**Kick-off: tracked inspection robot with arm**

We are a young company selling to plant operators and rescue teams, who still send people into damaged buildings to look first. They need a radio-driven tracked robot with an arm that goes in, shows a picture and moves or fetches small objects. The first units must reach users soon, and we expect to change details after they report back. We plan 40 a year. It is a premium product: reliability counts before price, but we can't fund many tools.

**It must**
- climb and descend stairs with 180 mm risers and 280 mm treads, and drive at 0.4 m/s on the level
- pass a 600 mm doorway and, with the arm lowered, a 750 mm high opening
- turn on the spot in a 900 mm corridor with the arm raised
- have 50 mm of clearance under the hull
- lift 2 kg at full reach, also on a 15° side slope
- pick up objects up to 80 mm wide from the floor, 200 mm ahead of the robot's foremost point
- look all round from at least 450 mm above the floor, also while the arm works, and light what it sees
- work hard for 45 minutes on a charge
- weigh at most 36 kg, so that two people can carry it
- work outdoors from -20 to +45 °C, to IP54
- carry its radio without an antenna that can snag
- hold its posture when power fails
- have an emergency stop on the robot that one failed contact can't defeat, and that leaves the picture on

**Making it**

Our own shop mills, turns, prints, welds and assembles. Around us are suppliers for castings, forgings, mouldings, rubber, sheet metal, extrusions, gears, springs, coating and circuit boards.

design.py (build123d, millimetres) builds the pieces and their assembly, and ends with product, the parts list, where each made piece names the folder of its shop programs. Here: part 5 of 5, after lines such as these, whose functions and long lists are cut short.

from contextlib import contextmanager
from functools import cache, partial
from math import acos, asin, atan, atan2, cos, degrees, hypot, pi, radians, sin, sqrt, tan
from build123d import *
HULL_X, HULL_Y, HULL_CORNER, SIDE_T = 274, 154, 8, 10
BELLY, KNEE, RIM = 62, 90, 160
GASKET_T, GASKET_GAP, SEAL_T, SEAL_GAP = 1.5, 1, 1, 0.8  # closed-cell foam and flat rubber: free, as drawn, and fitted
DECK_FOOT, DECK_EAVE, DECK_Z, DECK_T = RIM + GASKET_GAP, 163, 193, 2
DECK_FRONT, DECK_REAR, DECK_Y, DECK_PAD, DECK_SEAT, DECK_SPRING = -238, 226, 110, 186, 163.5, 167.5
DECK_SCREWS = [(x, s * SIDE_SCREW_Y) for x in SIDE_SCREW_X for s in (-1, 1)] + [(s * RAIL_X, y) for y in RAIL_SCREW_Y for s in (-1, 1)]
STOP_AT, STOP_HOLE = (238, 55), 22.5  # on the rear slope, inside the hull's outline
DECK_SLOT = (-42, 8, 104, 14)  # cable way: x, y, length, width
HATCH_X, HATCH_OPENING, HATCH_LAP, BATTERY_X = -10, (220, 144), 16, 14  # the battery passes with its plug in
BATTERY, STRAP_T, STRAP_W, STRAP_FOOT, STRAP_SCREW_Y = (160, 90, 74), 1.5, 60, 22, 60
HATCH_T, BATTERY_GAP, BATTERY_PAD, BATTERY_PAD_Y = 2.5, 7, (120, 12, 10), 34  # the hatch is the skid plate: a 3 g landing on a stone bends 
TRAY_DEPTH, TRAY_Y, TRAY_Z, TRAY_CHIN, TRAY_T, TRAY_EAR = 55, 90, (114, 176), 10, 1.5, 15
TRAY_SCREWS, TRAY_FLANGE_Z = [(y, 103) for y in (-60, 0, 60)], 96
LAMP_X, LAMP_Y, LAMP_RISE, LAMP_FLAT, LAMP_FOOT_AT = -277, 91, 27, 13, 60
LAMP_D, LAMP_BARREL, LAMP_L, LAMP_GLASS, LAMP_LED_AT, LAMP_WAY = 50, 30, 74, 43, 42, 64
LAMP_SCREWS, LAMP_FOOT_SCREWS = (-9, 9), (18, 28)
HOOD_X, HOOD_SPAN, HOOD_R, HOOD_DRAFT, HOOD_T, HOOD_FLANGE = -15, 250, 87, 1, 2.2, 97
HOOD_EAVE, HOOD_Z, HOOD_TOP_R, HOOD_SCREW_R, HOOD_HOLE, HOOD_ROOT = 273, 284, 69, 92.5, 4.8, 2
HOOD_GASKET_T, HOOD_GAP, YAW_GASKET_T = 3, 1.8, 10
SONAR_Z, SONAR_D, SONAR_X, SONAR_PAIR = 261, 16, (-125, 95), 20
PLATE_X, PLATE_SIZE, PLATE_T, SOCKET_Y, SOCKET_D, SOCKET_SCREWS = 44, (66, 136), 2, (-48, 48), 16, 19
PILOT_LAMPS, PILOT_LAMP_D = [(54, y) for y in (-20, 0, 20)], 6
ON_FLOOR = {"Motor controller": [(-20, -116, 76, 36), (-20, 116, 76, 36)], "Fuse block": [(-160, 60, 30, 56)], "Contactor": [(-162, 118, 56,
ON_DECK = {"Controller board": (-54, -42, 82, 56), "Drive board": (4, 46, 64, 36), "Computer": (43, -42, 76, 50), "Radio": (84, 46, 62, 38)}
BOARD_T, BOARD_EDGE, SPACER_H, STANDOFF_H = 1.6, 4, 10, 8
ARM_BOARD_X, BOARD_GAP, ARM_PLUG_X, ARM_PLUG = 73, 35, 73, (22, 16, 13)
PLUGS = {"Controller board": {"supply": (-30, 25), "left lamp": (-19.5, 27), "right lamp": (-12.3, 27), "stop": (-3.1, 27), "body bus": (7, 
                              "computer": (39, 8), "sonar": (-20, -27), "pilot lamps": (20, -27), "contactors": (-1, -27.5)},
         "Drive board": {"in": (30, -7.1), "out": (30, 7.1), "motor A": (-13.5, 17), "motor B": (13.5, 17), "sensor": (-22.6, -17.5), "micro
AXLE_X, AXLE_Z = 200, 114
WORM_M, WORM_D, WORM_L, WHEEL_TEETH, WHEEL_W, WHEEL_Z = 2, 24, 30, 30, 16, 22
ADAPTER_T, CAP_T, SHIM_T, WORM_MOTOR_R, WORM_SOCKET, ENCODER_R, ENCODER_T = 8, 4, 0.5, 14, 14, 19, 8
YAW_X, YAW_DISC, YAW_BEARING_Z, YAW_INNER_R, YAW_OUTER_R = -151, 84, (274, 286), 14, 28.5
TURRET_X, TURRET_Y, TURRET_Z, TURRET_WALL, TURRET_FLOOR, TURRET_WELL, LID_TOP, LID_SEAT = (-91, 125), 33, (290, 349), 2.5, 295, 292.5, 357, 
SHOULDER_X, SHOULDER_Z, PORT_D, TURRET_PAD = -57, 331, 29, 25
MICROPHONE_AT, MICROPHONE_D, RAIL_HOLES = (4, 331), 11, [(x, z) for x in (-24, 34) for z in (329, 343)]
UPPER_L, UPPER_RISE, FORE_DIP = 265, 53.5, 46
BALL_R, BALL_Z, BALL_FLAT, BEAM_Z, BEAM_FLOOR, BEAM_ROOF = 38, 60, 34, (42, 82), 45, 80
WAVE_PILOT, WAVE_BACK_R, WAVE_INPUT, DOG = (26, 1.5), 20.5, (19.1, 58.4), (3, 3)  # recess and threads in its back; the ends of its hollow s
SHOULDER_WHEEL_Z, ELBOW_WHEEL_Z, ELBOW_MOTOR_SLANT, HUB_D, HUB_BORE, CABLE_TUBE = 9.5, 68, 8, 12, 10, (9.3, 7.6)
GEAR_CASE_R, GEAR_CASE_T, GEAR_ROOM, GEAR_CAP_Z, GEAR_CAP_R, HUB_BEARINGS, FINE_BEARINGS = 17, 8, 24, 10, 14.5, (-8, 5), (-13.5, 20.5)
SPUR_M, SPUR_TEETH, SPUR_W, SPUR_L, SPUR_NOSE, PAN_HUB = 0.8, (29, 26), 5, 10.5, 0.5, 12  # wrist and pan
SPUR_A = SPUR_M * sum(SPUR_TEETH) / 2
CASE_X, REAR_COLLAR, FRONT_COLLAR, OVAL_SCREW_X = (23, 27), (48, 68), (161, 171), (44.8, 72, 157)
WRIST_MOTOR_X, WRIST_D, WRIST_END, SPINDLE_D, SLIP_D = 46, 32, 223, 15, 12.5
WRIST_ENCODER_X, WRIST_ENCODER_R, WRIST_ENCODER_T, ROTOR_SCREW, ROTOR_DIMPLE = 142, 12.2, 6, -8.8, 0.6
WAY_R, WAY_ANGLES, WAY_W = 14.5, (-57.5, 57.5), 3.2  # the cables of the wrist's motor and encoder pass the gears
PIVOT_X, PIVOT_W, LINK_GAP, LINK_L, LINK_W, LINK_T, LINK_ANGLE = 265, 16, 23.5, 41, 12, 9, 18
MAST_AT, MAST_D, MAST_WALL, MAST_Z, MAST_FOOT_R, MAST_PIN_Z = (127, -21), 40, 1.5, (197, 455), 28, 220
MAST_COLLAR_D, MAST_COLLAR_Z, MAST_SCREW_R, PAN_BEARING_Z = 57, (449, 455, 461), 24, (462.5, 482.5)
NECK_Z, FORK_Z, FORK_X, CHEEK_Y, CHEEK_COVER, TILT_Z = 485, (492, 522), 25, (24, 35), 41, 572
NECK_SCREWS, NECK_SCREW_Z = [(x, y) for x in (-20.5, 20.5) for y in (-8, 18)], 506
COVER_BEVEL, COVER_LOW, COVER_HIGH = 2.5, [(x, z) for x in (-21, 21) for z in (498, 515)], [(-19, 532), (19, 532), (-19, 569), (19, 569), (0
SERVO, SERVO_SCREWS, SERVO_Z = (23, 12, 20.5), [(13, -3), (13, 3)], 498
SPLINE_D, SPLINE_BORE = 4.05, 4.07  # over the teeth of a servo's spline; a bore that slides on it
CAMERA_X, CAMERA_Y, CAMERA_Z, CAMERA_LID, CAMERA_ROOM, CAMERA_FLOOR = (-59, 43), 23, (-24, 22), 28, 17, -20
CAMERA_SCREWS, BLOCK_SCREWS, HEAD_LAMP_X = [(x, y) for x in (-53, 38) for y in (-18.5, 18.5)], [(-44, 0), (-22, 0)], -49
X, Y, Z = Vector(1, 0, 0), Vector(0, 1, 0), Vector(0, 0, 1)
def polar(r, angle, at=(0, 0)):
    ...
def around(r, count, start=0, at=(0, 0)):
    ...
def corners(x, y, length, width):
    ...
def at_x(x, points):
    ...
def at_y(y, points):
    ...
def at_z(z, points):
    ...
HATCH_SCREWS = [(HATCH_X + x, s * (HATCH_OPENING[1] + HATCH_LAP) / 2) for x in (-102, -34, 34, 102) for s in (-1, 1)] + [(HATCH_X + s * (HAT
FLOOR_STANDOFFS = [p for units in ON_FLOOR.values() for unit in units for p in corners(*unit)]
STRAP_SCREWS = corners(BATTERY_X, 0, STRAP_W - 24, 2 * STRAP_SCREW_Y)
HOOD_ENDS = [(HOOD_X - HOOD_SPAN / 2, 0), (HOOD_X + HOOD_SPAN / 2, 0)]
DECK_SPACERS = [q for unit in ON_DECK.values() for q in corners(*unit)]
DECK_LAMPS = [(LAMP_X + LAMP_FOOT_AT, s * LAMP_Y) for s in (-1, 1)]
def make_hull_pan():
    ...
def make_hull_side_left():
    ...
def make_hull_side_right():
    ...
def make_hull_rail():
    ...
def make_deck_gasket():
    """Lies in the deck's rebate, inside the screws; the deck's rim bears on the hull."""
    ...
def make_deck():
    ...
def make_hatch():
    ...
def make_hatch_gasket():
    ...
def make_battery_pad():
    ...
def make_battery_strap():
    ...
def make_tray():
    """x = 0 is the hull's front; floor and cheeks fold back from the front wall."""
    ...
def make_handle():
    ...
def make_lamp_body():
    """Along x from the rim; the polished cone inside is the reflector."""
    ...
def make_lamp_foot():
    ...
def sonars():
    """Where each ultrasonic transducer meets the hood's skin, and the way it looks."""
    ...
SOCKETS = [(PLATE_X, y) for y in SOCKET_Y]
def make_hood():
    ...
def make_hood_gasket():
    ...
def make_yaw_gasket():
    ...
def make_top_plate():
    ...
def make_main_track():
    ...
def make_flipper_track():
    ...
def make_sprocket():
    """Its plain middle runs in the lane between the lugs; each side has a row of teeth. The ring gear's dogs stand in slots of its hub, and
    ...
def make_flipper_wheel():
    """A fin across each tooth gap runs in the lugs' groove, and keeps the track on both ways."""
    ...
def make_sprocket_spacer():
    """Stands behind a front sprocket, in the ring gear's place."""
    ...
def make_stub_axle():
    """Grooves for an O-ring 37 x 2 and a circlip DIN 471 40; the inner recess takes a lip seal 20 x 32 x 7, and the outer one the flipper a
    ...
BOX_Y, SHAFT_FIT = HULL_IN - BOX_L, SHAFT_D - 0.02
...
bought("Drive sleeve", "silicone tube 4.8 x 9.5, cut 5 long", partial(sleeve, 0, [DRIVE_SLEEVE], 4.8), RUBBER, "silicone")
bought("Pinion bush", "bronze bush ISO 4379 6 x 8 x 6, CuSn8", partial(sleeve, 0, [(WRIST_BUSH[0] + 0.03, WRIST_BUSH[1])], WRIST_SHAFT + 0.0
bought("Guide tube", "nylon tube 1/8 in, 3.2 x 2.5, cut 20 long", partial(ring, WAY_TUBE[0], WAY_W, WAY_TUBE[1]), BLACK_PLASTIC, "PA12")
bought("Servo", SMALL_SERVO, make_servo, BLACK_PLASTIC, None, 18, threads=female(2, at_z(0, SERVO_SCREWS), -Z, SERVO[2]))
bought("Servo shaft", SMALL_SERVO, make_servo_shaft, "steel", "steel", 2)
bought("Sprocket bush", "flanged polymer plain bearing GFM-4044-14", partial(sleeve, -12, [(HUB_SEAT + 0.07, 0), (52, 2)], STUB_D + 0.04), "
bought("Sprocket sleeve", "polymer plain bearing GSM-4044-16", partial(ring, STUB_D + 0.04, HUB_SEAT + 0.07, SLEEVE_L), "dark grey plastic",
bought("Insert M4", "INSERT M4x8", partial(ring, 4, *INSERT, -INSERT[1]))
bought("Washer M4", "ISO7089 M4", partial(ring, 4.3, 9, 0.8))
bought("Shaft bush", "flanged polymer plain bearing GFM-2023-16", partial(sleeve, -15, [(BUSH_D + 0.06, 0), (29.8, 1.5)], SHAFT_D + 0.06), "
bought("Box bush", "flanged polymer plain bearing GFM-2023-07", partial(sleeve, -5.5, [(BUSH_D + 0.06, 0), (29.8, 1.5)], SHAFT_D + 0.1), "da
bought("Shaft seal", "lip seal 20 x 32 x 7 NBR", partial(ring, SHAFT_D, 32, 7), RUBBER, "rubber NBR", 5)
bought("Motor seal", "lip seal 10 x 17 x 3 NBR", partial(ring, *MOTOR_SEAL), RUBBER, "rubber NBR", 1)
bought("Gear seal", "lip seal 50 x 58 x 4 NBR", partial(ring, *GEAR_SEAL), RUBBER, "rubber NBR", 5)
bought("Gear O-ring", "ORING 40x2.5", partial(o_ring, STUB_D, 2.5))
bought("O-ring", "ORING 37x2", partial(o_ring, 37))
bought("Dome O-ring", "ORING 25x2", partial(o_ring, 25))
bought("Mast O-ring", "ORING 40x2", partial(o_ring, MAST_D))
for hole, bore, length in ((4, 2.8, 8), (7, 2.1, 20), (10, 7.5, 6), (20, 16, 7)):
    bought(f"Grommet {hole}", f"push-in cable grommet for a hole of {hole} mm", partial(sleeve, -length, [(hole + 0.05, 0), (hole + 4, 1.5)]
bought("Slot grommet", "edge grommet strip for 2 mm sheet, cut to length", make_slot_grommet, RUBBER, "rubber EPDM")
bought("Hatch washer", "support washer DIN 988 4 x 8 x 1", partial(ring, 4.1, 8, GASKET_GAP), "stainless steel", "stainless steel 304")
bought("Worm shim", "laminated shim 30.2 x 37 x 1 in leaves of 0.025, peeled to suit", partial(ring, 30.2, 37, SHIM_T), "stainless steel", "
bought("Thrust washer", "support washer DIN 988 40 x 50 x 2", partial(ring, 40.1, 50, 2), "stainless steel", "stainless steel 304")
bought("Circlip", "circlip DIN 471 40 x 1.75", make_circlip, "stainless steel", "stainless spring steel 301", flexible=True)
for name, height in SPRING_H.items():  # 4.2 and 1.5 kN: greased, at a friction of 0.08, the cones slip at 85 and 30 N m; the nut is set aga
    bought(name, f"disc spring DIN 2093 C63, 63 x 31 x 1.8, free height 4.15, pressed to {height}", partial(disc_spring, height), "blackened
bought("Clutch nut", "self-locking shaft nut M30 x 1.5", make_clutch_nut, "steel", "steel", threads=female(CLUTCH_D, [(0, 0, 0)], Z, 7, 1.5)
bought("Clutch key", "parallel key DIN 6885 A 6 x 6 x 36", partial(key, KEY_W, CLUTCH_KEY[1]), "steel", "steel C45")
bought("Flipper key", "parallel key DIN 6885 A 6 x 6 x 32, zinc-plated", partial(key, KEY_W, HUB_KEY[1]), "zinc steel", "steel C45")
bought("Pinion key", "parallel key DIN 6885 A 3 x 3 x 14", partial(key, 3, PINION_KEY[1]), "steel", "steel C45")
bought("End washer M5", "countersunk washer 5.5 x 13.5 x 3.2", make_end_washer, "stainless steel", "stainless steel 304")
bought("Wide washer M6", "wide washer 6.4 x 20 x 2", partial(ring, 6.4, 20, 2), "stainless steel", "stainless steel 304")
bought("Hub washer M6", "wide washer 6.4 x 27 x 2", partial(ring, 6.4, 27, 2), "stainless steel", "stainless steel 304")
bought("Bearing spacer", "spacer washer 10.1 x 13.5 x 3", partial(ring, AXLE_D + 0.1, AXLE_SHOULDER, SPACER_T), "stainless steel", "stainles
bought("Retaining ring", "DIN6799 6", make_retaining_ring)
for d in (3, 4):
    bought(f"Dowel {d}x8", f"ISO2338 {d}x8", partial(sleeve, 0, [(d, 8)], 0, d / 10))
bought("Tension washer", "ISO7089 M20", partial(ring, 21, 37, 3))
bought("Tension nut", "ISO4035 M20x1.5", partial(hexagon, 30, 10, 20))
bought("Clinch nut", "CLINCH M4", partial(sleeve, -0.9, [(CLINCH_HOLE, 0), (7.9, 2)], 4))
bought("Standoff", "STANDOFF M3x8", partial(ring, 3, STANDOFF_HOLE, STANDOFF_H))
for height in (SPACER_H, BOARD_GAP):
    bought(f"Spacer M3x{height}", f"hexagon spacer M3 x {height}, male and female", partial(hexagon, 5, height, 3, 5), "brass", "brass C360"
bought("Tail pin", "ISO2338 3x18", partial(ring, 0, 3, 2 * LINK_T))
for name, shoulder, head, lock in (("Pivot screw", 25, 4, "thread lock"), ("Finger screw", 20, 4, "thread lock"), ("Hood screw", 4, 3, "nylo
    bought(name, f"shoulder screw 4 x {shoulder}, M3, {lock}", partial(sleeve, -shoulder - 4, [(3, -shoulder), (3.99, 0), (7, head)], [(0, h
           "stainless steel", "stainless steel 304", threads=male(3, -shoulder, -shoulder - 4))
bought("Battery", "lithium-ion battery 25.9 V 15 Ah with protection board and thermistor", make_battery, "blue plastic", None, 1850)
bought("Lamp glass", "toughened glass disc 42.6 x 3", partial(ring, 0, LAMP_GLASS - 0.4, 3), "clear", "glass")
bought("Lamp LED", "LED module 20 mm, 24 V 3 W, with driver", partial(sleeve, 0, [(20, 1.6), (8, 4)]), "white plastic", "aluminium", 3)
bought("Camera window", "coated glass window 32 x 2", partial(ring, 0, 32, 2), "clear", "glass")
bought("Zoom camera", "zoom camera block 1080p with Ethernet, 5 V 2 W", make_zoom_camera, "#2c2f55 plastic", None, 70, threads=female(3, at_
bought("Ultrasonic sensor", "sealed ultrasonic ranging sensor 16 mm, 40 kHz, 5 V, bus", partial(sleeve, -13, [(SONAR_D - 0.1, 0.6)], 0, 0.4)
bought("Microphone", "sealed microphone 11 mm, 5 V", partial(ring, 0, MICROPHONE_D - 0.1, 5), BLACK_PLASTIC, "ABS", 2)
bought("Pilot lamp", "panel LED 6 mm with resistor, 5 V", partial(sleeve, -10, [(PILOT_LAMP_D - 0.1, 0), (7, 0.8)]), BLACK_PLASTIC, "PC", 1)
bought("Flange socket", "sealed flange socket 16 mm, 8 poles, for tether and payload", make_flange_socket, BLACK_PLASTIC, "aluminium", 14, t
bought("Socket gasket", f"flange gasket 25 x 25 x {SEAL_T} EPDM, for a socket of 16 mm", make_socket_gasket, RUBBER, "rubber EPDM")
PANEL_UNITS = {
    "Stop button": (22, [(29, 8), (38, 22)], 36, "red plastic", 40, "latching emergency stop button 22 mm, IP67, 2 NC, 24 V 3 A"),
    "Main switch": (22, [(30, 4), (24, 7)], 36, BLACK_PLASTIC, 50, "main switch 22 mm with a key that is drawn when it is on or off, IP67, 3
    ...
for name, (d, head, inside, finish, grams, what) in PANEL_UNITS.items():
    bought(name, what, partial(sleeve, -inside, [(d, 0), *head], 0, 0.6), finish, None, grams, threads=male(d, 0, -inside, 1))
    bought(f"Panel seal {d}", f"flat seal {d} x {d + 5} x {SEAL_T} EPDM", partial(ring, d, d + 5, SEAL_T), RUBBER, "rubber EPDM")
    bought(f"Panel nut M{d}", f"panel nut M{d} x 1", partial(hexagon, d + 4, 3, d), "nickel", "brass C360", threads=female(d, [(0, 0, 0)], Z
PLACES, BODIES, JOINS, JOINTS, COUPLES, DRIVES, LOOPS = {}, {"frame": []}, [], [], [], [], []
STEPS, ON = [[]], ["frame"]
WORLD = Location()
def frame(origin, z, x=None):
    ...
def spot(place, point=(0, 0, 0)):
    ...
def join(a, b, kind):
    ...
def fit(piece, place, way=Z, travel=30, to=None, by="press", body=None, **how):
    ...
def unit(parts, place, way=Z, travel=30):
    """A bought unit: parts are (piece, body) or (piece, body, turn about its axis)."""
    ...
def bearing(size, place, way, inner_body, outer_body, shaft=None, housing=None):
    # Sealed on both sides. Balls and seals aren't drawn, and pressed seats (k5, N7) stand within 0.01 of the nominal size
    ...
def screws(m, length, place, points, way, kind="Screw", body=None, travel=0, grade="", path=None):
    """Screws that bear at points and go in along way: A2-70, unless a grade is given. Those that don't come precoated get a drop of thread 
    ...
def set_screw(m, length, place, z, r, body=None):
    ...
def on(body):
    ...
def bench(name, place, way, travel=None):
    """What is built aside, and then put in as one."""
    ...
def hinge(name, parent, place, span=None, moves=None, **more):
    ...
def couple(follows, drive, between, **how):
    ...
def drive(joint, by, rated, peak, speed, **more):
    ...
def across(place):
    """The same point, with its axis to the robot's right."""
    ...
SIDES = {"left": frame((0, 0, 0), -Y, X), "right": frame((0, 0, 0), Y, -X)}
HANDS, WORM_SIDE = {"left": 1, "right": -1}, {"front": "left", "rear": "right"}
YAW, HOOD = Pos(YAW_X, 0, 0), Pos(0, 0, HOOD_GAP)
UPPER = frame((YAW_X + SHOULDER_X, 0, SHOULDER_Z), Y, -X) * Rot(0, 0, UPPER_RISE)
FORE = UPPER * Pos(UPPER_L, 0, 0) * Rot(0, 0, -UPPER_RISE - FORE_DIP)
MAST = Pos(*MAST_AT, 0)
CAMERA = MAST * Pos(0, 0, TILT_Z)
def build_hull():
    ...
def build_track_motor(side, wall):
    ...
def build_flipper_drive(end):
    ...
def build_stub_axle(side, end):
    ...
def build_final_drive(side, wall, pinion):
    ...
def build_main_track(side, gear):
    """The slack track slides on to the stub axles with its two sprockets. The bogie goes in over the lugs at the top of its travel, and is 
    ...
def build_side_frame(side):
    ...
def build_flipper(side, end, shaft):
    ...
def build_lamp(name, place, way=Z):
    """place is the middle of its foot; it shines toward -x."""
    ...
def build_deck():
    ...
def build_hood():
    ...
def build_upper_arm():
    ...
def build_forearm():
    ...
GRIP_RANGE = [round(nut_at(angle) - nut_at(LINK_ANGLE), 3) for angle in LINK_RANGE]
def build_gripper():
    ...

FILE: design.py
def build_head():
    flange_top, (low, high) = MAST_COLLAR_Z[2], PAN_BEARING_Z
    fit("Mast collar", MAST, to="Mast tube-1", by="glue")
    with bench("pan spindle", MAST, Z, 30):
        spindle = fit("Pan spindle", MAST, None)
        stator, rotor = unit([("Slip ring", "frame"), ("Slip ring rotor", "head")], MAST * Pos(0, 0, PAN_SLIP_Z), -Z)
        join(stator, spindle, "glue")
    screws(3, 8, MAST, at_z(flange_top - 3.2, around(MAST_SCREW_R, 4)), -Z)
    with on("head"), bench("pan neck", MAST, Z, 50):
        neck = fit("Pan neck", MAST, None)
        upper = bearing("6802", MAST * Pos(0, 0, high - 5), -Z, "frame", "head", spindle)
        for z in (high - 10, low + 5):
            fit("Pan spacer", MAST * Pos(0, 0, z), -Z, body="frame")
        lower = bearing("6802", MAST * Pos(0, 0, low), -Z, "frame", "head", spindle)
        for _, race in (upper, lower):
            join(race, neck, "glue")
    fit("Pan spacer", MAST * Pos(0, 0, high))
    gear = fit("Spindle gear", large := MAST * frame((0, 0, PAN_GEAR_Z + SPUR_NOSE), Z, Y))
    set_screw(3, 3, large, SPUR_SCREW, SPINDLE_D / 2)
    with on("head"):
        with bench("pan housing", MAST, Z, 30):
            housing = fit("Pan housing", MAST, None)
            fit("Grommet 10", MAST * frame((0, 22, HEAD_WAY_Z), -Y, X), [Z * 8, Y * -30], to=housing)
            with bench("pan drive", MAST, -Z, 40):
                pan = unit([("Servo", "head"), ("Servo shaft", "pan servo")], MAST * PAN_SERVO, None)
                pinion = fit("Spindle pinion", small := MAST * frame((0, -SPUR_A, PAN_GEAR_Z), Z, Y), -Z, body="pan servo")
                set_screw(3, 4, small, SPUR_SCREW, SPLINE_D / 2, "pan servo")
            screws(2, 8, MAST, [(x, y - SPUR_A, FORK_Z[1] - 2.1) for x, y in SERVO_SCREWS], -Z)
        screws(3, 20, MAST, at_z(NECK_SCREW_Z, NECK_SCREWS), -Z)
        with bench("camera", MAST, Z, 40):
            with on("camera"):
                tilt, races = build_camera()
            for turn, race in zip((180, 0), races):
                cheek = fit("Fork cheek", MAST * Rot(0, 0, turn), Y, to=race)
            fit("Grommet 4", CAMERA * frame((0, CHEEK_Y[0] + 2, 0), Y), to=cheek)
        for turn in (180, 0):
            fit("Fork cover", side := MAST * Rot(0, 0, turn), Y)
            screws(3, 8, side, at_y(CHEEK_COVER - 3.2, COVER_LOW + COVER_HIGH), -Y)
    hinge("pan", "frame", MAST * Pos(0, 0, PAN_BEARING_Z[0]), moves="head")
    hinge("pan servo", "head", small)
    hinge("tilt", "head", across(CAMERA), [-45, 90], "camera")
    couple("pan servo", "pan", [pinion, gear], ratio=SPUR_TEETH[0] / SPUR_TEETH[1])
    drive("pan", pan, 0.15, 0.65, 60)
    drive("tilt", tilt, 0.15, 0.6, 60)


def build_camera():
    foot = (HEAD_LAMP_X + LAMP_FOOT_AT, 0)
    case = fit("Camera case", CAMERA, None)
    races = [bearing("688", CAMERA * frame((0, s * (CAMERA_Y - 5), 0), Y * s), Z, "head", "camera", None, case)[0] for s in (-1, 1)]
    servo = unit([("Servo", "camera"), ("Servo shaft", "head")], CAMERA * frame((0, -CAMERA_ROOM, 0), -Y, X), [Z * -11, Y * 40])
    screws(2, 8, CAMERA, at_y(2.1 - CAMERA_Y, SERVO_SCREWS), Y)
    fit("Zoom camera", CAMERA, [X * 4, Z * 50])
    screws(3, 8, CAMERA, at_z(CAMERA_Z[0], BLOCK_SCREWS), Z, "Countersunk screw")
    fit("Camera window", CAMERA * frame((CAMERA_X[0] + 3, 0, 0), -X), to=case, by="glue")
    with bench("camera lid", CAMERA, Z, 30):
        lid = fit("Camera lid", CAMERA, None)
        fit("Grommet 7", CAMERA * frame((*foot, CAMERA_Z[1]), -Z), to=lid)
        build_lamp("head lamp", CAMERA * Pos(*foot, CAMERA_LID))
        screws(3, 10, CAMERA, at_z(CAMERA_Z[1], corners(*foot, *LAMP_FOOT_SCREWS)), Z, "Countersunk screw")
    screws(3, 8, CAMERA, at_z(CAMERA_LID - 4, CAMERA_SCREWS), -Z)
    return servo, races


def build_robot():
    walls = build_hull()
    pinions = {side: build_track_motor(side, walls[side]) for side in SIDES}
    shafts = {end: build_flipper_drive(end) for end in WORM_SIDE}
    for side in SIDES:
        for end in WORM_SIDE:
            build_stub_axle(side, end)
        build_main_track(side, build_final_drive(side, walls[side], pinions[side]))
        build_side_frame(side)
        for end in WORM_SIDE:
            build_flipper(side, end, shafts[end])
    with bench("deck", WORLD, Z, 100):
        build_deck()
    screws(4, 10, WORLD, at_z(DECK_SEAT, DECK_SCREWS), -Z)
    fit("Tray", Pos(-HULL_X, 0, 0), -X)
    screws(4, 8, WORLD, at_x(-HULL_X - TRAY_T, TRAY_SCREWS), X, "Button screw")
    build_hood()
    build_upper_arm()
    with on("forearm"):
        build_forearm()
    with on("hand"):
        build_gripper()
    build_head()
    hatch_top = BELLY - GASKET_GAP
    with bench("battery", WORLD, -Z, 100):
        hatch = fit("Hatch", Pos(0, 0, hatch_top - HATCH_T), None)
        fit("Hatch gasket", Pos(0, 0, hatch_top), to=hatch, by="glue")
        for q in HATCH_SCREWS:
            fit("Hatch washer", Pos(*q, hatch_top), to=hatch, by="glue")
        for s in (-1, 1):
            fit("Battery pad", Pos(BATTERY_X, s * BATTERY_PAD_Y, hatch_top), to=hatch, by="glue")  # the strap squeezes them by 30 %
        fit("Battery", Pos(0, 0, hatch_top + BATTERY_GAP))
        with bench("strap", WORLD, Z, 90):
            strap = fit("Battery strap", Pos(0, 0, hatch_top), None)
            for q in STRAP_SCREWS:
                fit("Clinch nut", Pos(*q, hatch_top + STRAP_T), to=strap)
        screws(4, 8, WORLD, at_z(hatch_top - HATCH_T, STRAP_SCREWS), Z, "Button screw")
    screws(4, 8, WORLD, at_z(hatch_top - HATCH_T, HATCH_SCREWS), Z, "Button screw")


# ---------------------------------------------------------------- cables
CABLES = []


def cable(d, *legs, finish=RUBBER):
    """Each leg is (body, place, points). The cable runs straight from point to point, and takes each corner with a radius of 3.2 d."""
    nodes = [(body, Vector(spot(place, tuple(q)))) for body, place, points in legs for q in points]
    ways = [(b - a).normalized() for (_, a), (_, b) in zip(nodes, nodes[1:])]
    through = [(*nodes[0], ways[0])]
    for (body, corner), a, b in zip(nodes[1:], ways, [*ways[1:], ways[-1]]):
        reach = 3.2 * d * tan(radians(a.get_angle(b)) / 2)
        for point, way in ((corner - a * reach, a), (corner + b * reach, b)):
            if (point - through[-1][1]).dot(way) > 1:
                through.append((body, point, way))
    CABLES.append({"d": d, "finish": finish, "through": [[body, [round(v, 2) for v in point], [round(v, 3) for v in way]] for body, point, way in through]})


def fixed(d, *points, **more):
    cable(d, ("frame", WORLD, points), **more)


def plug(board, name, rise, beside=0, at=None, up=1):
    """A plug on a board, and the point off it where its cable turns. at is the middle of the board's top, if it isn't the lowest on the deck; up is -1 if it hangs."""
    x, y, z = at or (*ON_DECK[board][:2], DECK_Z + SPACER_H + BOARD_T)
    u, v = PLUGS[board][name]
    return [(x + u + beside, y + up * v, z), (x + u + beside, y + up * v, z + up * rise)]


def down_the_slot(start, level, x=None):
    x = start[-1][0] if x is None else x
    return [*start, (x, DECK_SLOT[1], start[-1][2]), (x, DECK_SLOT[1], level)]


def socket_of(name, end, y, lead, number=0):
    """A socket in the -x or +x end of a boxed unit, and the point before it."""
    (x0, y0, *_), base = (ON_DECK[name], DECK_Z + SPACER_H) if name in ON_DECK else (ON_FLOOR[name][number], BELLY + STANDOFF_H)
    x = x0 + end * (BOXES[name][0][0] / 2 - 4)
    return [(x, y0 + y, base + SOCKET_Z), (x + end * lead, y0 + y, base + SOCKET_Z)]


def behind_panel(name, off=(0, 0, 0)):
    return [Vector(spot(PLACES[name][0], (0, 0, -PANEL_UNITS[name][2] - run))) + off for run in (0, 16)]


def motor_plug(name, lead):
    place, back = PLACES[name[0]][name[1]], 4 - MOTORS[name[0]][1]
    return [spot(place, (0, 0, back - run)) for run in (0, lead)]


def wire_hull():
    controller, yaw_board, red = partial(plug, "Controller board"), partial(plug, "Drive board"), {"finish": "red rubber"}
    pack, pack_z, loop, high = BATTERY_X - BATTERY[0] / 2 + 4, BELLY - GASKET_GAP + BATTERY_GAP + 40, -228, 151
    slack = [(-112, 5, pack_z), (-112, 51, 112), (-172, 51, 112), (-172, -55, 112), (-100, -55, 90), (-100, -5, 80)]  # 300 mm spare: the pack is plugged in below the belly
    fixed(7, (pack, 5, pack_z), *slack, socket_of("Fuse holder", 1, 5, 0)[0], **red)
    fixed(7, *socket_of("Fuse holder", -1, 0, 61), (loop, -10, high), (150, -64.5, high), *behind_panel("Main switch", (0, -4.5, 4))[::-1], **red)
    fixed(7, *behind_panel("Main switch", (0, 4.5, 4)), (150, -55.5, high), (60, 36, high), (-150, 36, high), (loop, 126, high), *socket_of("Contactor", -1, 8, 48)[::-1], **red)
    fixed(7, *socket_of("Contactor", -1, -8, 35), *socket_of("Fuse block", -1, 0, 40)[::-1], **red)
    fixed(4, *behind_panel("Charge socket"), (215, 25, 142), (150, 16, high), (-128, -20, high), *socket_of("Fuse holder", 1, -10, 25)[::-1], **red)
    fixed(3.5, *down_the_slot(controller("supply", 16), 171), (-118, 55, 171), *socket_of("Fuse block", 1, -5, 27)[::-1], **red)
    fixed(3, *down_the_slot(controller("contactors", 24), 166, -78.5), (-118, 118, 166), *socket_of("Contactor", 1, 0, 26)[::-1])
    fixed(4, *down_the_slot(yaw_board("in", 30, -2), 158, 5), (-112, 63, 158), *socket_of("Fuse block", 1, 3, 33)[::-1], **red)
    fixed(3, *down_the_slot(controller("stop", 18), 160), (0, -30, 160), (150, STOP_AT[1], 158), *behind_panel("Stop button")[::-1])
    for number, s in enumerate((-1, 1)):
        port = lambda end, y, lead: socket_of("Motor controller", end, s * y, lead, number)[::-1]
        fixed(5, *socket_of("Fuse block", 1, 13 * s, 22), *port(-1, 11, 74), **red)
        track, back = motor_plug(("Track motor", number), 20), port(1, 11, 93)
        fixed(5, *track, (back[0][0], *track[1][1:]), *back)
        flipper, back = motor_plug(("Flipper motor", number), 20), port(-s, 1, 26)
        fixed(5, *flipper, (*back[0][:2], flipper[0][2]), *back)
        x, z, back = s * AXLE_X, AXLE_Z + ENCODER_R, port(s, -13, 62 + 24 * number)
        fixed(2.5, (x, s * (BOX_Y - ENCODER_T), z), (x, s * 50, z), (back[0][0], s * 50, z), *back)
        back = port(-1, -7, 14)
        fixed(2.5, *down_the_slot(controller("body bus", 14, 1.4 * s), 180), (back[0][0], s * 60, 180), (back[0][0], s * 60, back[0][2]), *back)
        x, y = DECK_LAMPS[number]
        fixed(2, *down_the_slot(controller(("left lamp", "right lamp")[number], 14), 177), (-120, y, 177), (x, y, 177), (x, y, DECK_Z + LAMP_RISE), (LAMP_X + LAMP_LED_AT, y, DECK_Z + LAMP_RISE))


def wire_hood():
    controller, yaw_board, (x, y) = partial(plug, "Controller board"), partial(plug, "Drive board"), MAST_AT
    fixed(2.5, *controller("arm bus", 26), *yaw_board("in", 26, 2)[::-1])
    fixed(2.5, *controller("computer", SOCKET_Z - BOARD_T), socket_of("Computer", -1, 8, 0)[0])
    fixed(3, *socket_of("Computer", 1, 18, 15), (87, 8, 213), (47, 8, 213), *socket_of("Radio", -1, -10, 15)[::-1])
    fixed(3, *down_the_slot(controller("mast", 14), 172), (0, y + 3, 172), (x, y + 3, 172), (x, y + 3, PAN_SLIP_Z - 14))
    fixed(3, *down_the_slot(socket_of("Computer", -1, 18, 14), 177), (x, y - 3, 177), (x, y - 3, PAN_SLIP_Z - 14))
    fixed(2.5, *motor_plug(("Yaw motor", 0), 7), *yaw_board("motor A", WHEEL_Z - SPACER_H - BOARD_T)[::-1])
    fixed(2.5, *down_the_slot(yaw_board("sensor", 16), 175, -31.5), (-60, ENCODER_R + 3, 175), (YAW_X, ENCODER_R, 175), (YAW_X, ENCODER_R, DECK_Z - ENCODER_T))
    for socket, offset in zip(SOCKETS, (-6, 4)):
        back = socket_of("Computer", 1, offset, 16)[::-1]
        fixed(3, (*socket, HOOD_Z + HOOD_GAP - HOOD_T - SEAL_GAP - 16), (*socket, 240), (*back[0][:2], 240), *back)
    for k, lamp in enumerate(PILOT_LAMPS):
        start = controller("pilot lamps", 44, 2 - 2 * k)
        fixed(1.6, *start, (*lamp, start[1][2]), (*lamp, HOOD_Z + HOOD_GAP + PLATE_T - 10))
    chain = sorted([(place + Z * HOOD_GAP, way) for place, way in sonars()], key=lambda sonar: (atan2(sonar[0].Y, sonar[0].X - HOOD_X) + radians(141)) % (2 * pi))
    tail = lambda sonar, side: [sonar[0] - sonar[1] * depth + Z.cross(sonar[1]) * side for depth in (13, 23)]
    start = controller("sonar", SONAR_Z + HOOD_GAP - DECK_Z - SPACER_H - BOARD_T)
    fixed(1.6, *start, *tail(chain[0], -1.5)[::-1])
    for a, b in zip(chain, chain[1:]):
        round_the_end = [Vector(*HOOD_ENDS[a[0].X > 0], a[0].Z) + (a[1] + b[1]).normalized() * 68] if a[1].get_angle(b[1]) > 45 else []
        fixed(1.6, *tail(a, 1.5), *round_the_end, *tail(b, -1.5)[::-1])


def wire_arm():
    top = partial(plug, "Drive board", at=(*ON_DECK["Drive board"][:2], DECK_Z + SPACER_H + BOARD_GAP + 2 * BOARD_T))
    hung = partial(plug, "Drive board", at=(ARM_BOARD_X, 0, TURRET_Z[1] - BOARD_T), up=-1)
    turret = lambda *points: ("turret", YAW, points)
    bore, low, mouth = (0, -1.6), TURRET_FLOOR + 6.5, SHOULDER_WHEEL_Z - GEAR_CAP_Z - 0.5
    fixed(3.5, *plug("Drive board", "out", 30), (62, 53, 234.6), (62, 26, 271), *top("in", 30)[::-1])
    cable(4, ("frame", WORLD, [*down_the_slot(top("out", 30), 165, -26), (-60, 30, 165)]), ("frame", YAW, [(*bore, 165), (*bore, DECK_Z)]),
          turret((*bore, TURRET_FLOOR), (*bore, 309), (30, -17, 309), (75, -17, 309), *hung("in", 38)[::-1]))
    for name, d, slot_x, lane, (x, y), pin in (("motor A", 2.2, -20, 36, (-1.3, 1.7), 6), ("motor B", 2.2, -15, 40, (1.3, 1.7), -2), ("sensor", 1.6, -10, 44, (2.85, 0), 2)):
        cable(d, ("frame", WORLD, [*down_the_slot(top(name, 18), 170, slot_x), (-60, lane, 170)]), ("frame", YAW, [(x, y, 170), (x, y, DECK_Z)]),
              turret((x, y, TURRET_Z[0]), (x, y, low), (ARM_PLUG_X - ARM_PLUG[0] / 2, pin, low)))
    cable(3, ("turret", WORLD, motor_plug(("Shoulder motor", 0), 16)), turret(*hung("motor B", 31)[::-1]))
    cable(2, turret(*hung("out", 25), (70, -12, 322), (0, -19, 322), (-25, -19.5, SHOULDER_Z), (SHOULDER_X + 6, -19.5, SHOULDER_Z)))
    x, z = MICROPHONE_AT
    cable(1.6, turret(*hung("microphone", 13), (x + 16, -14, z + 7), (x, -17, z), (x, 6 - TURRET_Y, z)))

    def through_shoulder(angle, lane, *points, off=2.2):
        """Into the cable tube, which takes four cables round a thin one; they twist between its two ends."""
        (x, z), (u, v) = polar(off, angle, (SHOULDER_X, SHOULDER_Z)), polar(off, 180 - angle - UPPER_RISE)
        return turret(*points, (-10, lane, z), (x, lane, z), (x, mouth + 2, z)), (u, v)

    def through_elbow(s):
        x, y = polar(2 * s, 90)
        return ("upper arm", UPPER, [(156, 9.2 + y, 77.8), (184, 6.6 + y, 77.8), (243, 4.5 + y, 77.8), (UPPER_L + x, y, 89), (UPPER_L + x, y, ELBOW_WHEEL_Z)]), polar(2 * s, 90 + UPPER_RISE + FORE_DIP)

    def from_arm_plug(y):
        end = ARM_PLUG_X + ARM_PLUG[0] / 2
        return (end, y, low), (end + 9, y, low), (end + 9, y - 6, SHOULDER_Z + 1.6)

    way, (u, v) = through_shoulder(-45, -10.8, *hung("motor A", 21))
    cable(3, way, ("upper arm", UPPER, [(u, v, BALL_Z - 4), (u, v, 72), (100, -8, 72)]), ("upper arm", WORLD, motor_plug(("Elbow motor", 0), 24)[::-1]))
    way, (u, v) = through_shoulder(-135, -13.8, *hung("sensor", 14))
    cable(2, way, ("upper arm", UPPER, [(u, v, BALL_Z), (u, v, 70), (0, -19, 70), (0, -19, BALL_Z)]))
    cable(2, ("upper arm", UPPER, [(15, -12, BALL_Z), (15, -12, 67), (100, -14, 67), (145, 3, 52.5), (195, 3, 52.5), (215, 14, 56), (237.3, 14, 56)]))
    way, (u, v) = through_shoulder(45, -8.5, *from_arm_plug(6))
    beam, (x, y) = through_elbow(1)
    past = lambda along, r, side: (along, *polar(r, WAY_ANGLES[side]))
    to_tube = lambda d, side: [past(along, (SLIP_D + d) / 2 + 0.1, side) for along in (10, 14)] + [past(WAY_TUBE_X - 2, WAY_R, side)]
    back = WRIST_MOTOR_X + MOTORS["Wrist motor"][1]
    cable(2.2, way, ("upper arm", UPPER, [(u, v, BALL_Z), (u, v, 77.8)]), beam,
          ("forearm", FORE, [(x, y, WAVE_INPUT[0]), (x, y + 3.5, 6), *to_tube(2.2, 1), past(back + 8, WAY_R, 1), (back + 8, SPUR_A, 0), (back - 4, SPUR_A, 0)]))
    way, (u, v) = through_shoulder(0, -10, *from_arm_plug(2), off=0)
    beam, (x, y) = through_elbow(0)
    cable(1.6, way, ("upper arm", UPPER, [(u, v, BALL_Z), (u, v, 77.8)]), beam,
          ("forearm", FORE, [(x, y, WAVE_INPUT[0]), (x, y, -3), *to_tube(1.6, 0), past(back, WAY_R, 0), past(WRIST_ENCODER_X - WRIST_ENCODER_T, WAY_R - 1.5, 0)]))
    way, (u, v) = through_shoulder(135, -11.5, *from_arm_plug(-2))
    beam, (x, y) = through_elbow(-1)
    cable(2.2, way, ("upper arm", UPPER, [(u, v, BALL_Z), (u, v, 77.8)]), beam, ("forearm", FORE, [(x, y, WAVE_INPUT[0]), (x, y, 0), (CASE_X[1] - 14, y, 0)]))
    cable(2.2, ("hand", FORE, [(CASE_X[1] + 7, 0, 0), (WRIST_END - MOTORS["Grip motor"][1] + 4, 0, 0)]))

def wire_head():
    top, level, rise, back, lamp = PAN_SLIP_Z + 7, HEAD_WAY_Z - 1, CHEEK_Y[1] + 2.7, -12, HEAD_LAMP_X + LAMP_FOOT_AT
    cable(2, ("head", MAST, [(0, -2, top), (0, -2, level + 3), (0, SERVO[1] / 2 - SPUR_A, level + 3)]))
    cable(2.6, ("head", MAST, [(0, 1.5, top), (0, 1.5, level), (0, rise, level), (0, rise, TILT_Z)]), ("camera", CAMERA, [(0, 8, 0), (back, 8, 0)]))
    cable(2, ("camera", CAMERA, [(back, -7, 13), (2, -7, 13), (2, -7, SERVO[1] / 2)]))
    cable(2, ("camera", CAMERA, [(back, 0, 11), (lamp, 0, 11), (lamp, 0, CAMERA_LID + LAMP_RISE), (HEAD_LAMP_X + LAMP_LED_AT, 0, CAMERA_LID + LAMP_RISE)]))


def copies(piece, shape=None):
    shape = shape or SHAPES[piece]()
    return [place * shape for place in PLACES[piece]]


if __name__ == "__main__":
    build_robot()
    for wire in (wire_hull, wire_hood, wire_arm, wire_head):
        wire()
    assembly = Compound(children=[
        *copies("Hull pan", make_hull_pan()),  # Hull pan
        *copies("Tray", make_tray()),  # Tray
        *copies("Hatch", make_hatch()),  # Hatch
        *copies("Hull side left", make_hull_side_left()),  # Hull side left
        *copies("Hull side right", make_hull_side_right()),  # Hull side right
        *copies("Hull rail", make_hull_rail()),  # Hull rail
        *copies("Deck", make_deck()),  # Deck
        *copies("Shoulder housing", make_shoulder_housing()),  # Shoulder housing
        *copies("Shoulder lid", make_shoulder_lid()),  # Shoulder lid
        *copies("Port plug", make_port_plug()),  # Port plug
        *copies("Hood", make_hood()),  # Hood
        *copies("Deck gasket", make_deck_gasket()),  # Deck gasket
        *copies("Hatch gasket", make_hatch_gasket()),  # Hatch gasket
        *copies("Hood gasket", make_hood_gasket()),  # Hood gasket
        *copies("Yaw gasket", make_yaw_gasket()),  # Yaw gasket
        *copies("Guard gasket", make_guard_gasket()),  # Guard gasket
        *copies("Battery pad", make_battery_pad()),  # Battery pad
        *copies("Main track", make_main_track()),  # Main track
        *copies("Flipper track", make_flipper_track()),  # Flipper track
        *copies("Top plate", make_top_plate()),  # Top plate
        *copies("Battery strap", make_battery_strap()),  # Battery strap
        *copies("Handle", make_handle()),  # Handle
        *copies("Lamp body", make_lamp_body()),  # Lamp body
        *copies("Lamp foot", make_lamp_foot()),  # Lamp foot
        *copies("Palm", make_palm()),  # Palm
        *copies("Inner link", make_inner_link()),  # Inner link
        *copies("Outer link", make_outer_link()),  # Outer link
        *copies("Finger right", make_finger_right()),  # Finger right
        *copies("Finger left", make_finger_left()),  # Finger left
        *copies("Sprocket spacer", make_sprocket_spacer()),  # Sprocket spacer
        *copies("Top guide", make_top_guide()),  # Top guide
        *copies("Sprocket", make_sprocket()),  # Sprocket
        *copies("Road wheel", make_road_wheel()),  # Road wheel
        *copies("Slide rail", make_slide_rail()),  # Slide rail
        *copies("Clutch spacer", make_clutch_spacer()),  # Clutch spacer
        *copies("Shoulder cable tube", make_shoulder_cable_tube()),  # Shoulder cable tube
        *copies("Elbow cable tube", make_elbow_cable_tube()),  # Elbow cable tube
        *copies("Flipper wheel", make_flipper_wheel()),  # Flipper wheel
        *copies("Tip wheel", make_tip_wheel()),  # Tip wheel
        *copies("Flipper roller", make_flipper_roller()),  # Flipper roller
        *copies("Side frame", make_side_frame()),  # Side frame
        *copies("Frame post", make_frame_post()),  # Frame post
        *copies("Bogie block", make_bogie_block()),  # Bogie block
        *copies("Roller bracket", make_roller_bracket()),  # Roller bracket
        *copies("Bracket stop", make_bracket_stop()),  # Bracket stop
        *copies("Yaw seat", make_yaw_seat()),  # Yaw seat
        *copies("Gear guard", make_gear_guard()),  # Gear guard
        *copies("Stub axle", make_stub_axle()),  # Stub axle
        *copies("Cross shaft", make_cross_shaft()),  # Cross shaft
        *copies("Tension shaft", make_tension_shaft()),  # Tension shaft
        *copies("Tension lever", make_tension_lever()),  # Tension lever
        *copies("Flipper arm left", make_flipper_arm_left()),  # Flipper arm left
        *copies("Flipper arm right", make_flipper_arm_right()),  # Flipper arm right
        *copies("Yaw shaft", make_yaw_shaft()),  # Yaw shaft
        *copies("Clutch hub", make_clutch_hub()),  # Clutch hub
        *copies("Clutch plate", make_clutch_plate()),  # Clutch plate
        *copies("Ring gear", make_ring_gear()),  # Ring gear
        *copies("Track pinion", make_track_pinion()),  # Track pinion
        *copies("Spindle gear", make_spindle_gear()),  # Spindle gear
        *copies("Spindle pinion", make_spindle_pinion()),  # Spindle pinion
        *copies("Wrist pinion", make_wrist_pinion()),  # Wrist pinion
        *copies("Worm", make_worm()),  # Worm
        *copies("Joint worm", make_joint_worm()),  # Joint worm
        *copies("Grip nut", make_grip_nut()),  # Grip nut
        *copies("Tip axle", make_tip_axle()),  # Tip axle
        *copies("Joint hub", make_joint_hub()),  # Joint hub
        *copies("Lead screw", make_lead_screw()),  # Lead screw
        *copies("Worm box", make_worm_box()),  # Worm box
        *copies("Worm cap", make_worm_cap()),  # Worm cap
        *copies("Motor adapter", make_motor_adapter()),  # Motor adapter
        *copies("Shoulder gear case", make_shoulder_gear_case()),  # Shoulder gear case
        *copies("Elbow gear case", make_elbow_gear_case()),  # Elbow gear case
        *copies("Gear case cap", make_gear_case_cap()),  # Gear case cap
        *copies("Motor mount", make_motor_mount()),  # Motor mount
        *copies("Mast foot", make_mast_foot()),  # Mast foot
        *copies("Pan spacer", make_pan_spacer()),  # Pan spacer
        *copies("Upper arm", make_upper_arm()),  # Upper arm
        *copies("Upper arm cover", make_upper_arm_cover()),  # Upper arm cover
        *copies("Knuckle", make_knuckle()),  # Knuckle
        *copies("Knuckle dome", make_knuckle_dome()),  # Knuckle dome
        *copies("Wrist gear case", make_wrist_gear_case()),  # Wrist gear case
        *copies("Rear collar", make_rear_collar()),  # Rear collar
        *copies("Forearm shroud", make_forearm_shroud()),  # Forearm shroud
        *copies("Front collar", make_front_collar()),  # Front collar
        *copies("Grip motor plate", make_grip_motor_plate()),  # Grip motor plate
        *copies("Mast tube", make_mast_tube()),  # Mast tube
        *copies("Mast flange", make_mast_flange()),  # Mast flange
        *copies("Mast collar", make_mast_collar()),  # Mast collar
        *copies("Pan spindle", make_pan_spindle()),  # Pan spindle
        *copies("Pan neck", make_pan_neck()),  # Pan neck
        *copies("Pan housing", make_pan_housing()),  # Pan housing
        *copies("Fork cheek", make_fork_cheek()),  # Fork cheek
        *copies("Fork cover", make_fork_cover()),  # Fork cover
        *copies("Camera case", make_camera_case()),  # Camera case
        *copies("Camera lid", make_camera_lid()),  # Camera lid
        *copies("Bogie beam", make_bogie_beam()),  # Bogie beam
        *copies("Wrist spindle", make_wrist_spindle()),  # Wrist spindle
        *copies("Controller board", make_controller_board()),  # Controller board
        *copies("Drive board", make_drive_board()),  # Drive board
        *copies("Track motor"),  # Track motor
        *copies("Track motor shaft"),  # Track motor shaft
        *copies("Flipper motor"),  # Flipper motor
        *copies("Flipper motor shaft"),  # Flipper motor shaft
        *copies("Yaw motor"),  # Yaw motor
        *copies("Yaw motor shaft"),  # Yaw motor shaft
        *copies("Shoulder motor"),  # Shoulder motor
        *copies("Shoulder motor shaft"),  # Shoulder motor shaft
        *copies("Elbow motor"),  # Elbow motor
        *copies("Elbow motor shaft"),  # Elbow motor shaft
        *copies("Wrist motor"),  # Wrist motor
        *copies("Wrist motor shaft"),  # Wrist motor shaft
        *copies("Grip motor"),  # Grip motor
        *copies("Grip motor shaft"),  # Grip motor shaft
        *copies("Bearing 6900 inner ring"),  # Bearing 6900 inner ring
        *copies("Bearing 6900 outer ring"),  # Bearing 6900 outer ring
        *copies("Bearing 6202 inner ring"),  # Bearing 6202 inner ring
        *copies("Bearing 6202 outer ring"),  # Bearing 6202 outer ring
        *copies("Bearing 6802 inner ring"),  # Bearing 6802 inner ring
        *copies("Bearing 6802 outer ring"),  # Bearing 6802 outer ring
        *copies("Bearing 71903 inner ring"),  # Bearing 71903 inner ring
        *copies("Bearing 71903 outer ring"),  # Bearing 71903 outer ring
        *copies("Bearing 688 inner ring"),  # Bearing 688 inner ring
        *copies("Bearing 688 outer ring"),  # Bearing 688 outer ring
        *copies("Bearing 608 inner ring"),  # Bearing 608 inner ring
        *copies("Bearing 608 outer ring"),  # Bearing 608 outer ring
        *copies("Bearing 6805 inner ring"),  # Bearing 6805 inner ring
        *copies("Bearing 6805 outer ring"),  # Bearing 6805 outer ring
        *copies("Bearing 6701 inner ring"),  # Bearing 6701 inner ring
        *copies("Bearing 6701 outer ring"),  # Bearing 6701 outer ring
        *copies("Bearing 686 inner ring"),  # Bearing 686 inner ring
        *copies("Bearing 686 outer ring"),  # Bearing 686 outer ring
        *copies("Bearing 684 inner ring"),  # Bearing 684 inner ring
        *copies("Bearing 684 outer ring"),  # Bearing 684 outer ring
        *copies("Motor controller"),  # Motor controller
        *copies("Fuse block"),  # Fuse block
        *copies("Contactor"),  # Contactor
        *copies("Fuse holder"),  # Fuse holder
        *copies("Computer"),  # Computer
        *copies("Radio"),  # Radio
        *copies("Worm wheel"),  # Worm wheel
        *copies("Joint wheel"),  # Joint wheel
        *copies("Main track cord"),  # Main track cord
        *copies("Flipper track cord"),  # Flipper track cord
        *copies("Wave gear case"),  # Wave gear case
        *copies("Wave gear output"),  # Wave gear output
        *copies("Wave generator"),  # Wave generator
        *copies("Yaw bearing outer ring"),  # Yaw bearing outer ring
        *copies("Yaw bearing inner ring"),  # Yaw bearing inner ring
        *copies("Ring encoder"),  # Ring encoder
        *copies("Ring encoder rotor"),  # Ring encoder rotor
        *copies("Wrist encoder"),  # Wrist encoder
        *copies("Wrist encoder rotor"),  # Wrist encoder rotor
        *copies("Arm plug"),  # Arm plug
        *copies("Thermal pad"),  # Thermal pad
        *copies("Slip ring"),  # Slip ring
        *copies("Slip ring rotor"),  # Slip ring rotor
        *copies("Drive sleeve"),  # Drive sleeve
        *copies("Pinion bush"),  # Pinion bush
        *copies("Guide tube"),  # Guide tube
        *copies("Servo"),  # Servo
        *copies("Servo shaft"),  # Servo shaft
        *copies("Sprocket bush"),  # Sprocket bush
        *copies("Sprocket sleeve"),  # Sprocket sleeve
        *copies("Insert M4"),  # Insert M4
        *copies("Washer M4"),  # Washer M4
        *copies("Shaft bush"),  # Shaft bush
        *copies("Box bush"),  # Box bush
        *copies("Shaft seal"),  # Shaft seal
        *copies("Motor seal"),  # Motor seal
        *copies("Gear seal"),  # Gear seal
        *copies("Gear O-ring"),  # Gear O-ring
        *copies("O-ring"),  # O-ring
        *copies("Dome O-ring"),  # Dome O-ring
        *copies("Mast O-ring"),  # Mast O-ring
        *copies("Grommet 4"),  # Grommet 4
        *copies("Grommet 7"),  # Grommet 7
        *copies("Grommet 10"),  # Grommet 10
        *copies("Grommet 20"),  # Grommet 20
        *copies("Slot grommet"),  # Slot grommet
        *copies("Hatch washer"),  # Hatch washer
        *copies("Worm shim"),  # Worm shim
        *copies("Thrust washer"),  # Thrust washer
        *copies("Circlip"),  # Circlip
        *copies("Clutch spring"),  # Clutch spring
        *copies("Yaw clutch spring"),  # Yaw clutch spring
        *copies("Clutch nut"),  # Clutch nut
        *copies("Clutch key"),  # Clutch key
        *copies("Flipper key"),  # Flipper key
        *copies("Pinion key"),  # Pinion key
        *copies("End washer M5"),  # End washer M5
        *copies("Wide washer M6"),  # Wide washer M6
        *copies("Hub washer M6"),  # Hub washer M6
        *copies("Bearing spacer"),  # Bearing spacer
        *copies("Retaining ring"),  # Retaining ring
        *copies("Dowel 3x8"),  # Dowel 3x8
        *copies("Dowel 4x8"),  # Dowel 4x8
        *copies("Tension washer"),  # Tension washer
        *copies("Tension nut"),  # Tension nut
        *copies("Clinch nut"),  # Clinch nut
        *copies("Standoff"),  # Standoff
        *copies("Spacer M3x10"),  # Spacer M3x10
        *copies("Spacer M3x35"),  # Spacer M3x35
        *copies("Tail pin"),  # Tail pin
        *copies("Pivot screw"),  # Pivot screw
        *copies("Finger screw"),  # Finger screw
        *copies("Hood screw"),  # Hood screw
        *copies("Battery"),  # Battery
        *copies("Lamp glass"),  # Lamp glass
        *copies("Lamp LED"),  # Lamp LED
        *copies("Camera window"),  # Camera window
        *copies("Zoom camera"),  # Zoom camera
        *copies("Ultrasonic sensor"),  # Ultrasonic sensor
        *copies("Microphone"),  # Microphone
        *copies("Pilot lamp"),  # Pilot lamp
        *copies("Flange socket"),  # Flange socket
        *copies("Socket gasket"),  # Socket gasket
        *copies("Stop button"),  # Stop button
        *copies("Panel seal 22"),  # Panel seal 22
        *copies("Panel nut M22"),  # Panel nut M22
        *copies("Main switch"),  # Main switch
        *copies("Charge socket"),  # Charge socket
        *copies("Panel seal 16"),  # Panel seal 16
        *copies("Panel nut M16"),  # Panel nut M16
        *copies("Vent"),  # Vent
        *copies("Panel seal 12"),  # Panel seal 12
        *copies("Panel nut M12"),  # Panel nut M12
        *copies("Service socket"),  # Service socket
        *copies("Screw M3x8"),  # Screw M3x8
        *copies("Countersunk screw M4x16"),  # Countersunk screw M4x16
        *copies("Set screw M3x4"),  # Set screw M3x4
        *copies("Screw M3x10"),  # Screw M3x10
        *copies("Screw M3x12"),  # Screw M3x12
        *copies("Set screw M5x5"),  # Set screw M5x5
        *copies("Screw M5x16"),  # Screw M5x16
        *copies("Countersunk screw M5x12"),  # Countersunk screw M5x12
        *copies("Screw M4x10"),  # Screw M4x10
        *copies("Screw M8x70"),  # Screw M8x70
        *copies("Button screw M6x12 with thread lock"),  # Button screw M6x12 with thread lock
        *copies("Screw M5x20"),  # Screw M5x20
        *copies("Screw M4x25"),  # Screw M4x25
        *copies("Screw M3x6"),  # Screw M3x6
        *copies("Set screw M4x16"),  # Set screw M4x16
        *copies("Screw M6x20"),  # Screw M6x20
        *copies("Screw M3x14 12.9"),  # Screw M3x14 12.9
        *copies("Screw M5x14"),  # Screw M5x14
        *copies("Screw M5x12"),  # Screw M5x12
        *copies("Button screw M4x8"),  # Button screw M4x8
        *copies("Button screw M2.5x10"),  # Button screw M2.5x10
        *copies("Set screw M4x5"),  # Set screw M4x5
        *copies("Screw M2x6"),  # Screw M2x6
        *copies("Screw M2x8"),  # Screw M2x8
        *copies("Screw M3x25"),  # Screw M3x25
        *copies("Screw M4x14 12.9"),  # Screw M4x14 12.9
        *copies("Screw M3x20"),  # Screw M3x20
        *copies("Screw M4x10 12.9"),  # Screw M4x10 12.9
        *copies("Screw M4x25 12.9"),  # Screw M4x25 12.9
        *copies("Set screw M3x3"),  # Set screw M3x3
        *copies("Button screw M3x6 with thread lock"),  # Button screw M3x6 with thread lock
        *copies("Button screw M3x5"),  # Button screw M3x5
        *copies("Screw M2x10"),  # Screw M2x10
        *copies("Countersunk screw M3x8"),  # Countersunk screw M3x8
        *copies("Countersunk screw M3x10"),  # Countersunk screw M3x10
    ])
    product = {
        "name": "Tracked inspection robot with four flippers, arm, gripper and camera mast",
        "yearly": 40,
        "pieces": PIECES,
        "bodies": BODIES,
        "joins": JOINS,
        "joints": JOINTS,
        "stops": [{"joint": "grip", "at": GRIP_RANGE[0], "between": ["Finger left-1", "Finger right-1"]}, {"joint": "grip", "at": GRIP_RANGE[1], "between": ["Inner link-1", "Outer link-1"]}],
        "loops": LOOPS,
        "couples": COUPLES,
        "drives": DRIVES,
        "tools": [{"on": "Palm-1", "at": spot(FORE, (PIVOT_X + LINK_L + 37, 0, 0)), "payload_kg": 2}],
        # Rails. Every cable carries both leads, and ends in a keyed plug. Through shafts, hubs and grommets it is threaded with its crimped contacts bare, and the plug's housing is clicked on after.
        #   Pack, 25.9 V: battery, fuse 40 A, main switch, two contactors in series, fuse block (2 x 6 mm2). The charge socket (2 x 1.5 mm2) joins it at the fuse holder, over a fuse of 10 A.
        #   Drives, 25.9 V 30 A peak, behind the contactors: the two motor controllers (2 x 2.5 mm2, fuse 20 A each) and the chain of three drive boards (2 x 1 mm2, fuse 7.5 A).
        #   Logic, 25.9 V 2 A, fuse 3 A: computer, radio, lamps, contactor coils, precharge. Its feed from before the contactors shares their cable to the fuse block
        #   5 V 2 A from the controller board: servos, camera, sonars, pilot lamps. Each drive board makes 5 V 0.5 A for its own encoders.
        # Stop: each of the button's two contacts feeds one contactor's coil, so either cuts tracks, flippers, arm and gripper, and all spring brakes fall in; the computer and the camera's two servos stay on.
        #   The contactors close only after their mirror contacts have shown both open, and the drives' rail has been charged through 24 ohms.
        # Drivers and inputs, with each motor's current limit
        #   Left motor controller: left track motor (7.5 A) and front flipper motor (6.5 A), each with brake and encoder; front ring encoder. Right: the same for right and rear. Both on CAN.
        #   Drive board 1 (deck): yaw motor (2.4 A), yaw ring encoder.
        #   Drive board 2 (over it): through yaw shaft, arm plug and both hubs the wrist motor (0.7 A) with its encoder, the wrist's ring encoder on a cable of its own to the sensor socket
        #     and, over the forearm's slip ring, the grip motor (0.45 A; 0.3 while it holds).
        #   Drive board 3 (in the shoulder lid, with power and CAN through the yaw shaft): shoulder motor (1.9 A) with brake, microphone, service socket;
        #     through the shoulder's hub the elbow motor (2.2 A) with brake, and the encoders of both strain wave gears, in a chain.
        #   Controller board: stop button, contactors, spotlights, pilot lamps, the chain of twelve sonars; over the mast's slip ring both servos and the head lamp.
        #   Computer: radio, tether and payload sockets; over the mast's slip ring the camera.
        "cables": CABLES,
        # Service. The battery is charged in place. Battery and blade fuses: by the belly hatch, with the robot stood up on its flippers. Main fuse and hull drives: the deck lifts off with all that it carries.
        # Tension: slacken the side frame's two screws and its nut, turn the tension shaft, and tighten them; at a flipper, slacken the tip axle's two screws and turn the set screw behind it.
        # A main track: take off that side's flippers, side frame and tension shaft, lift the bogie out, open the circlips, and slide it off with its sprockets. The final drive stays shut.
        # Boards under the hood: take off the shoulder lid, part two plugs, undo the three screws beside the shoulder motor, lift the arm off whole, and slide the hood up the mast.
        # Arm and head drives: by their own covers. The shoulder's gear case comes out after its cable tube, with the arm laid on the bench; the wrist opens at the four screws of its gear case.
        # Milled covers (shoulder lid, upper arm cover, fork covers, camera lid), the pan spindle's flange and the track motors' faces close on a film of flange sealant
        "order": STEPS[0],
        "show": [
            {"move": {"left track": -360, "right track": -360, "front flippers": 50, "rear flippers": -50, "pan": 60, "grip": 5.5}, "seconds": 1.5},
            {"move": {"yaw": 25, "shoulder": -32, "elbow": 12, "wrist": 90, "pan": 10, "tilt": -30}, "seconds": 1.5},
            {"move": {"grip": -3}, "seconds": 0.7},
            {"move": {"yaw": -40, "shoulder": 30, "elbow": 45, "wrist": 180, "pan": -50, "tilt": 20}, "seconds": 1.6},
            {"move": {"left track": 0, "right track": -720, "front flippers": 0, "rear flippers": 0, "yaw": 0, "shoulder": 0, "elbow": 0, "wrist": 0, "grip": 0, "pan": 0, "tilt": 0}, "seconds": 1.7},
        ],
        "spec": {"grams": 32300, "volts": 25.9, "watts": 380, "run_hours": 0.75, "ip": 54, "use": "outdoor"},
    }
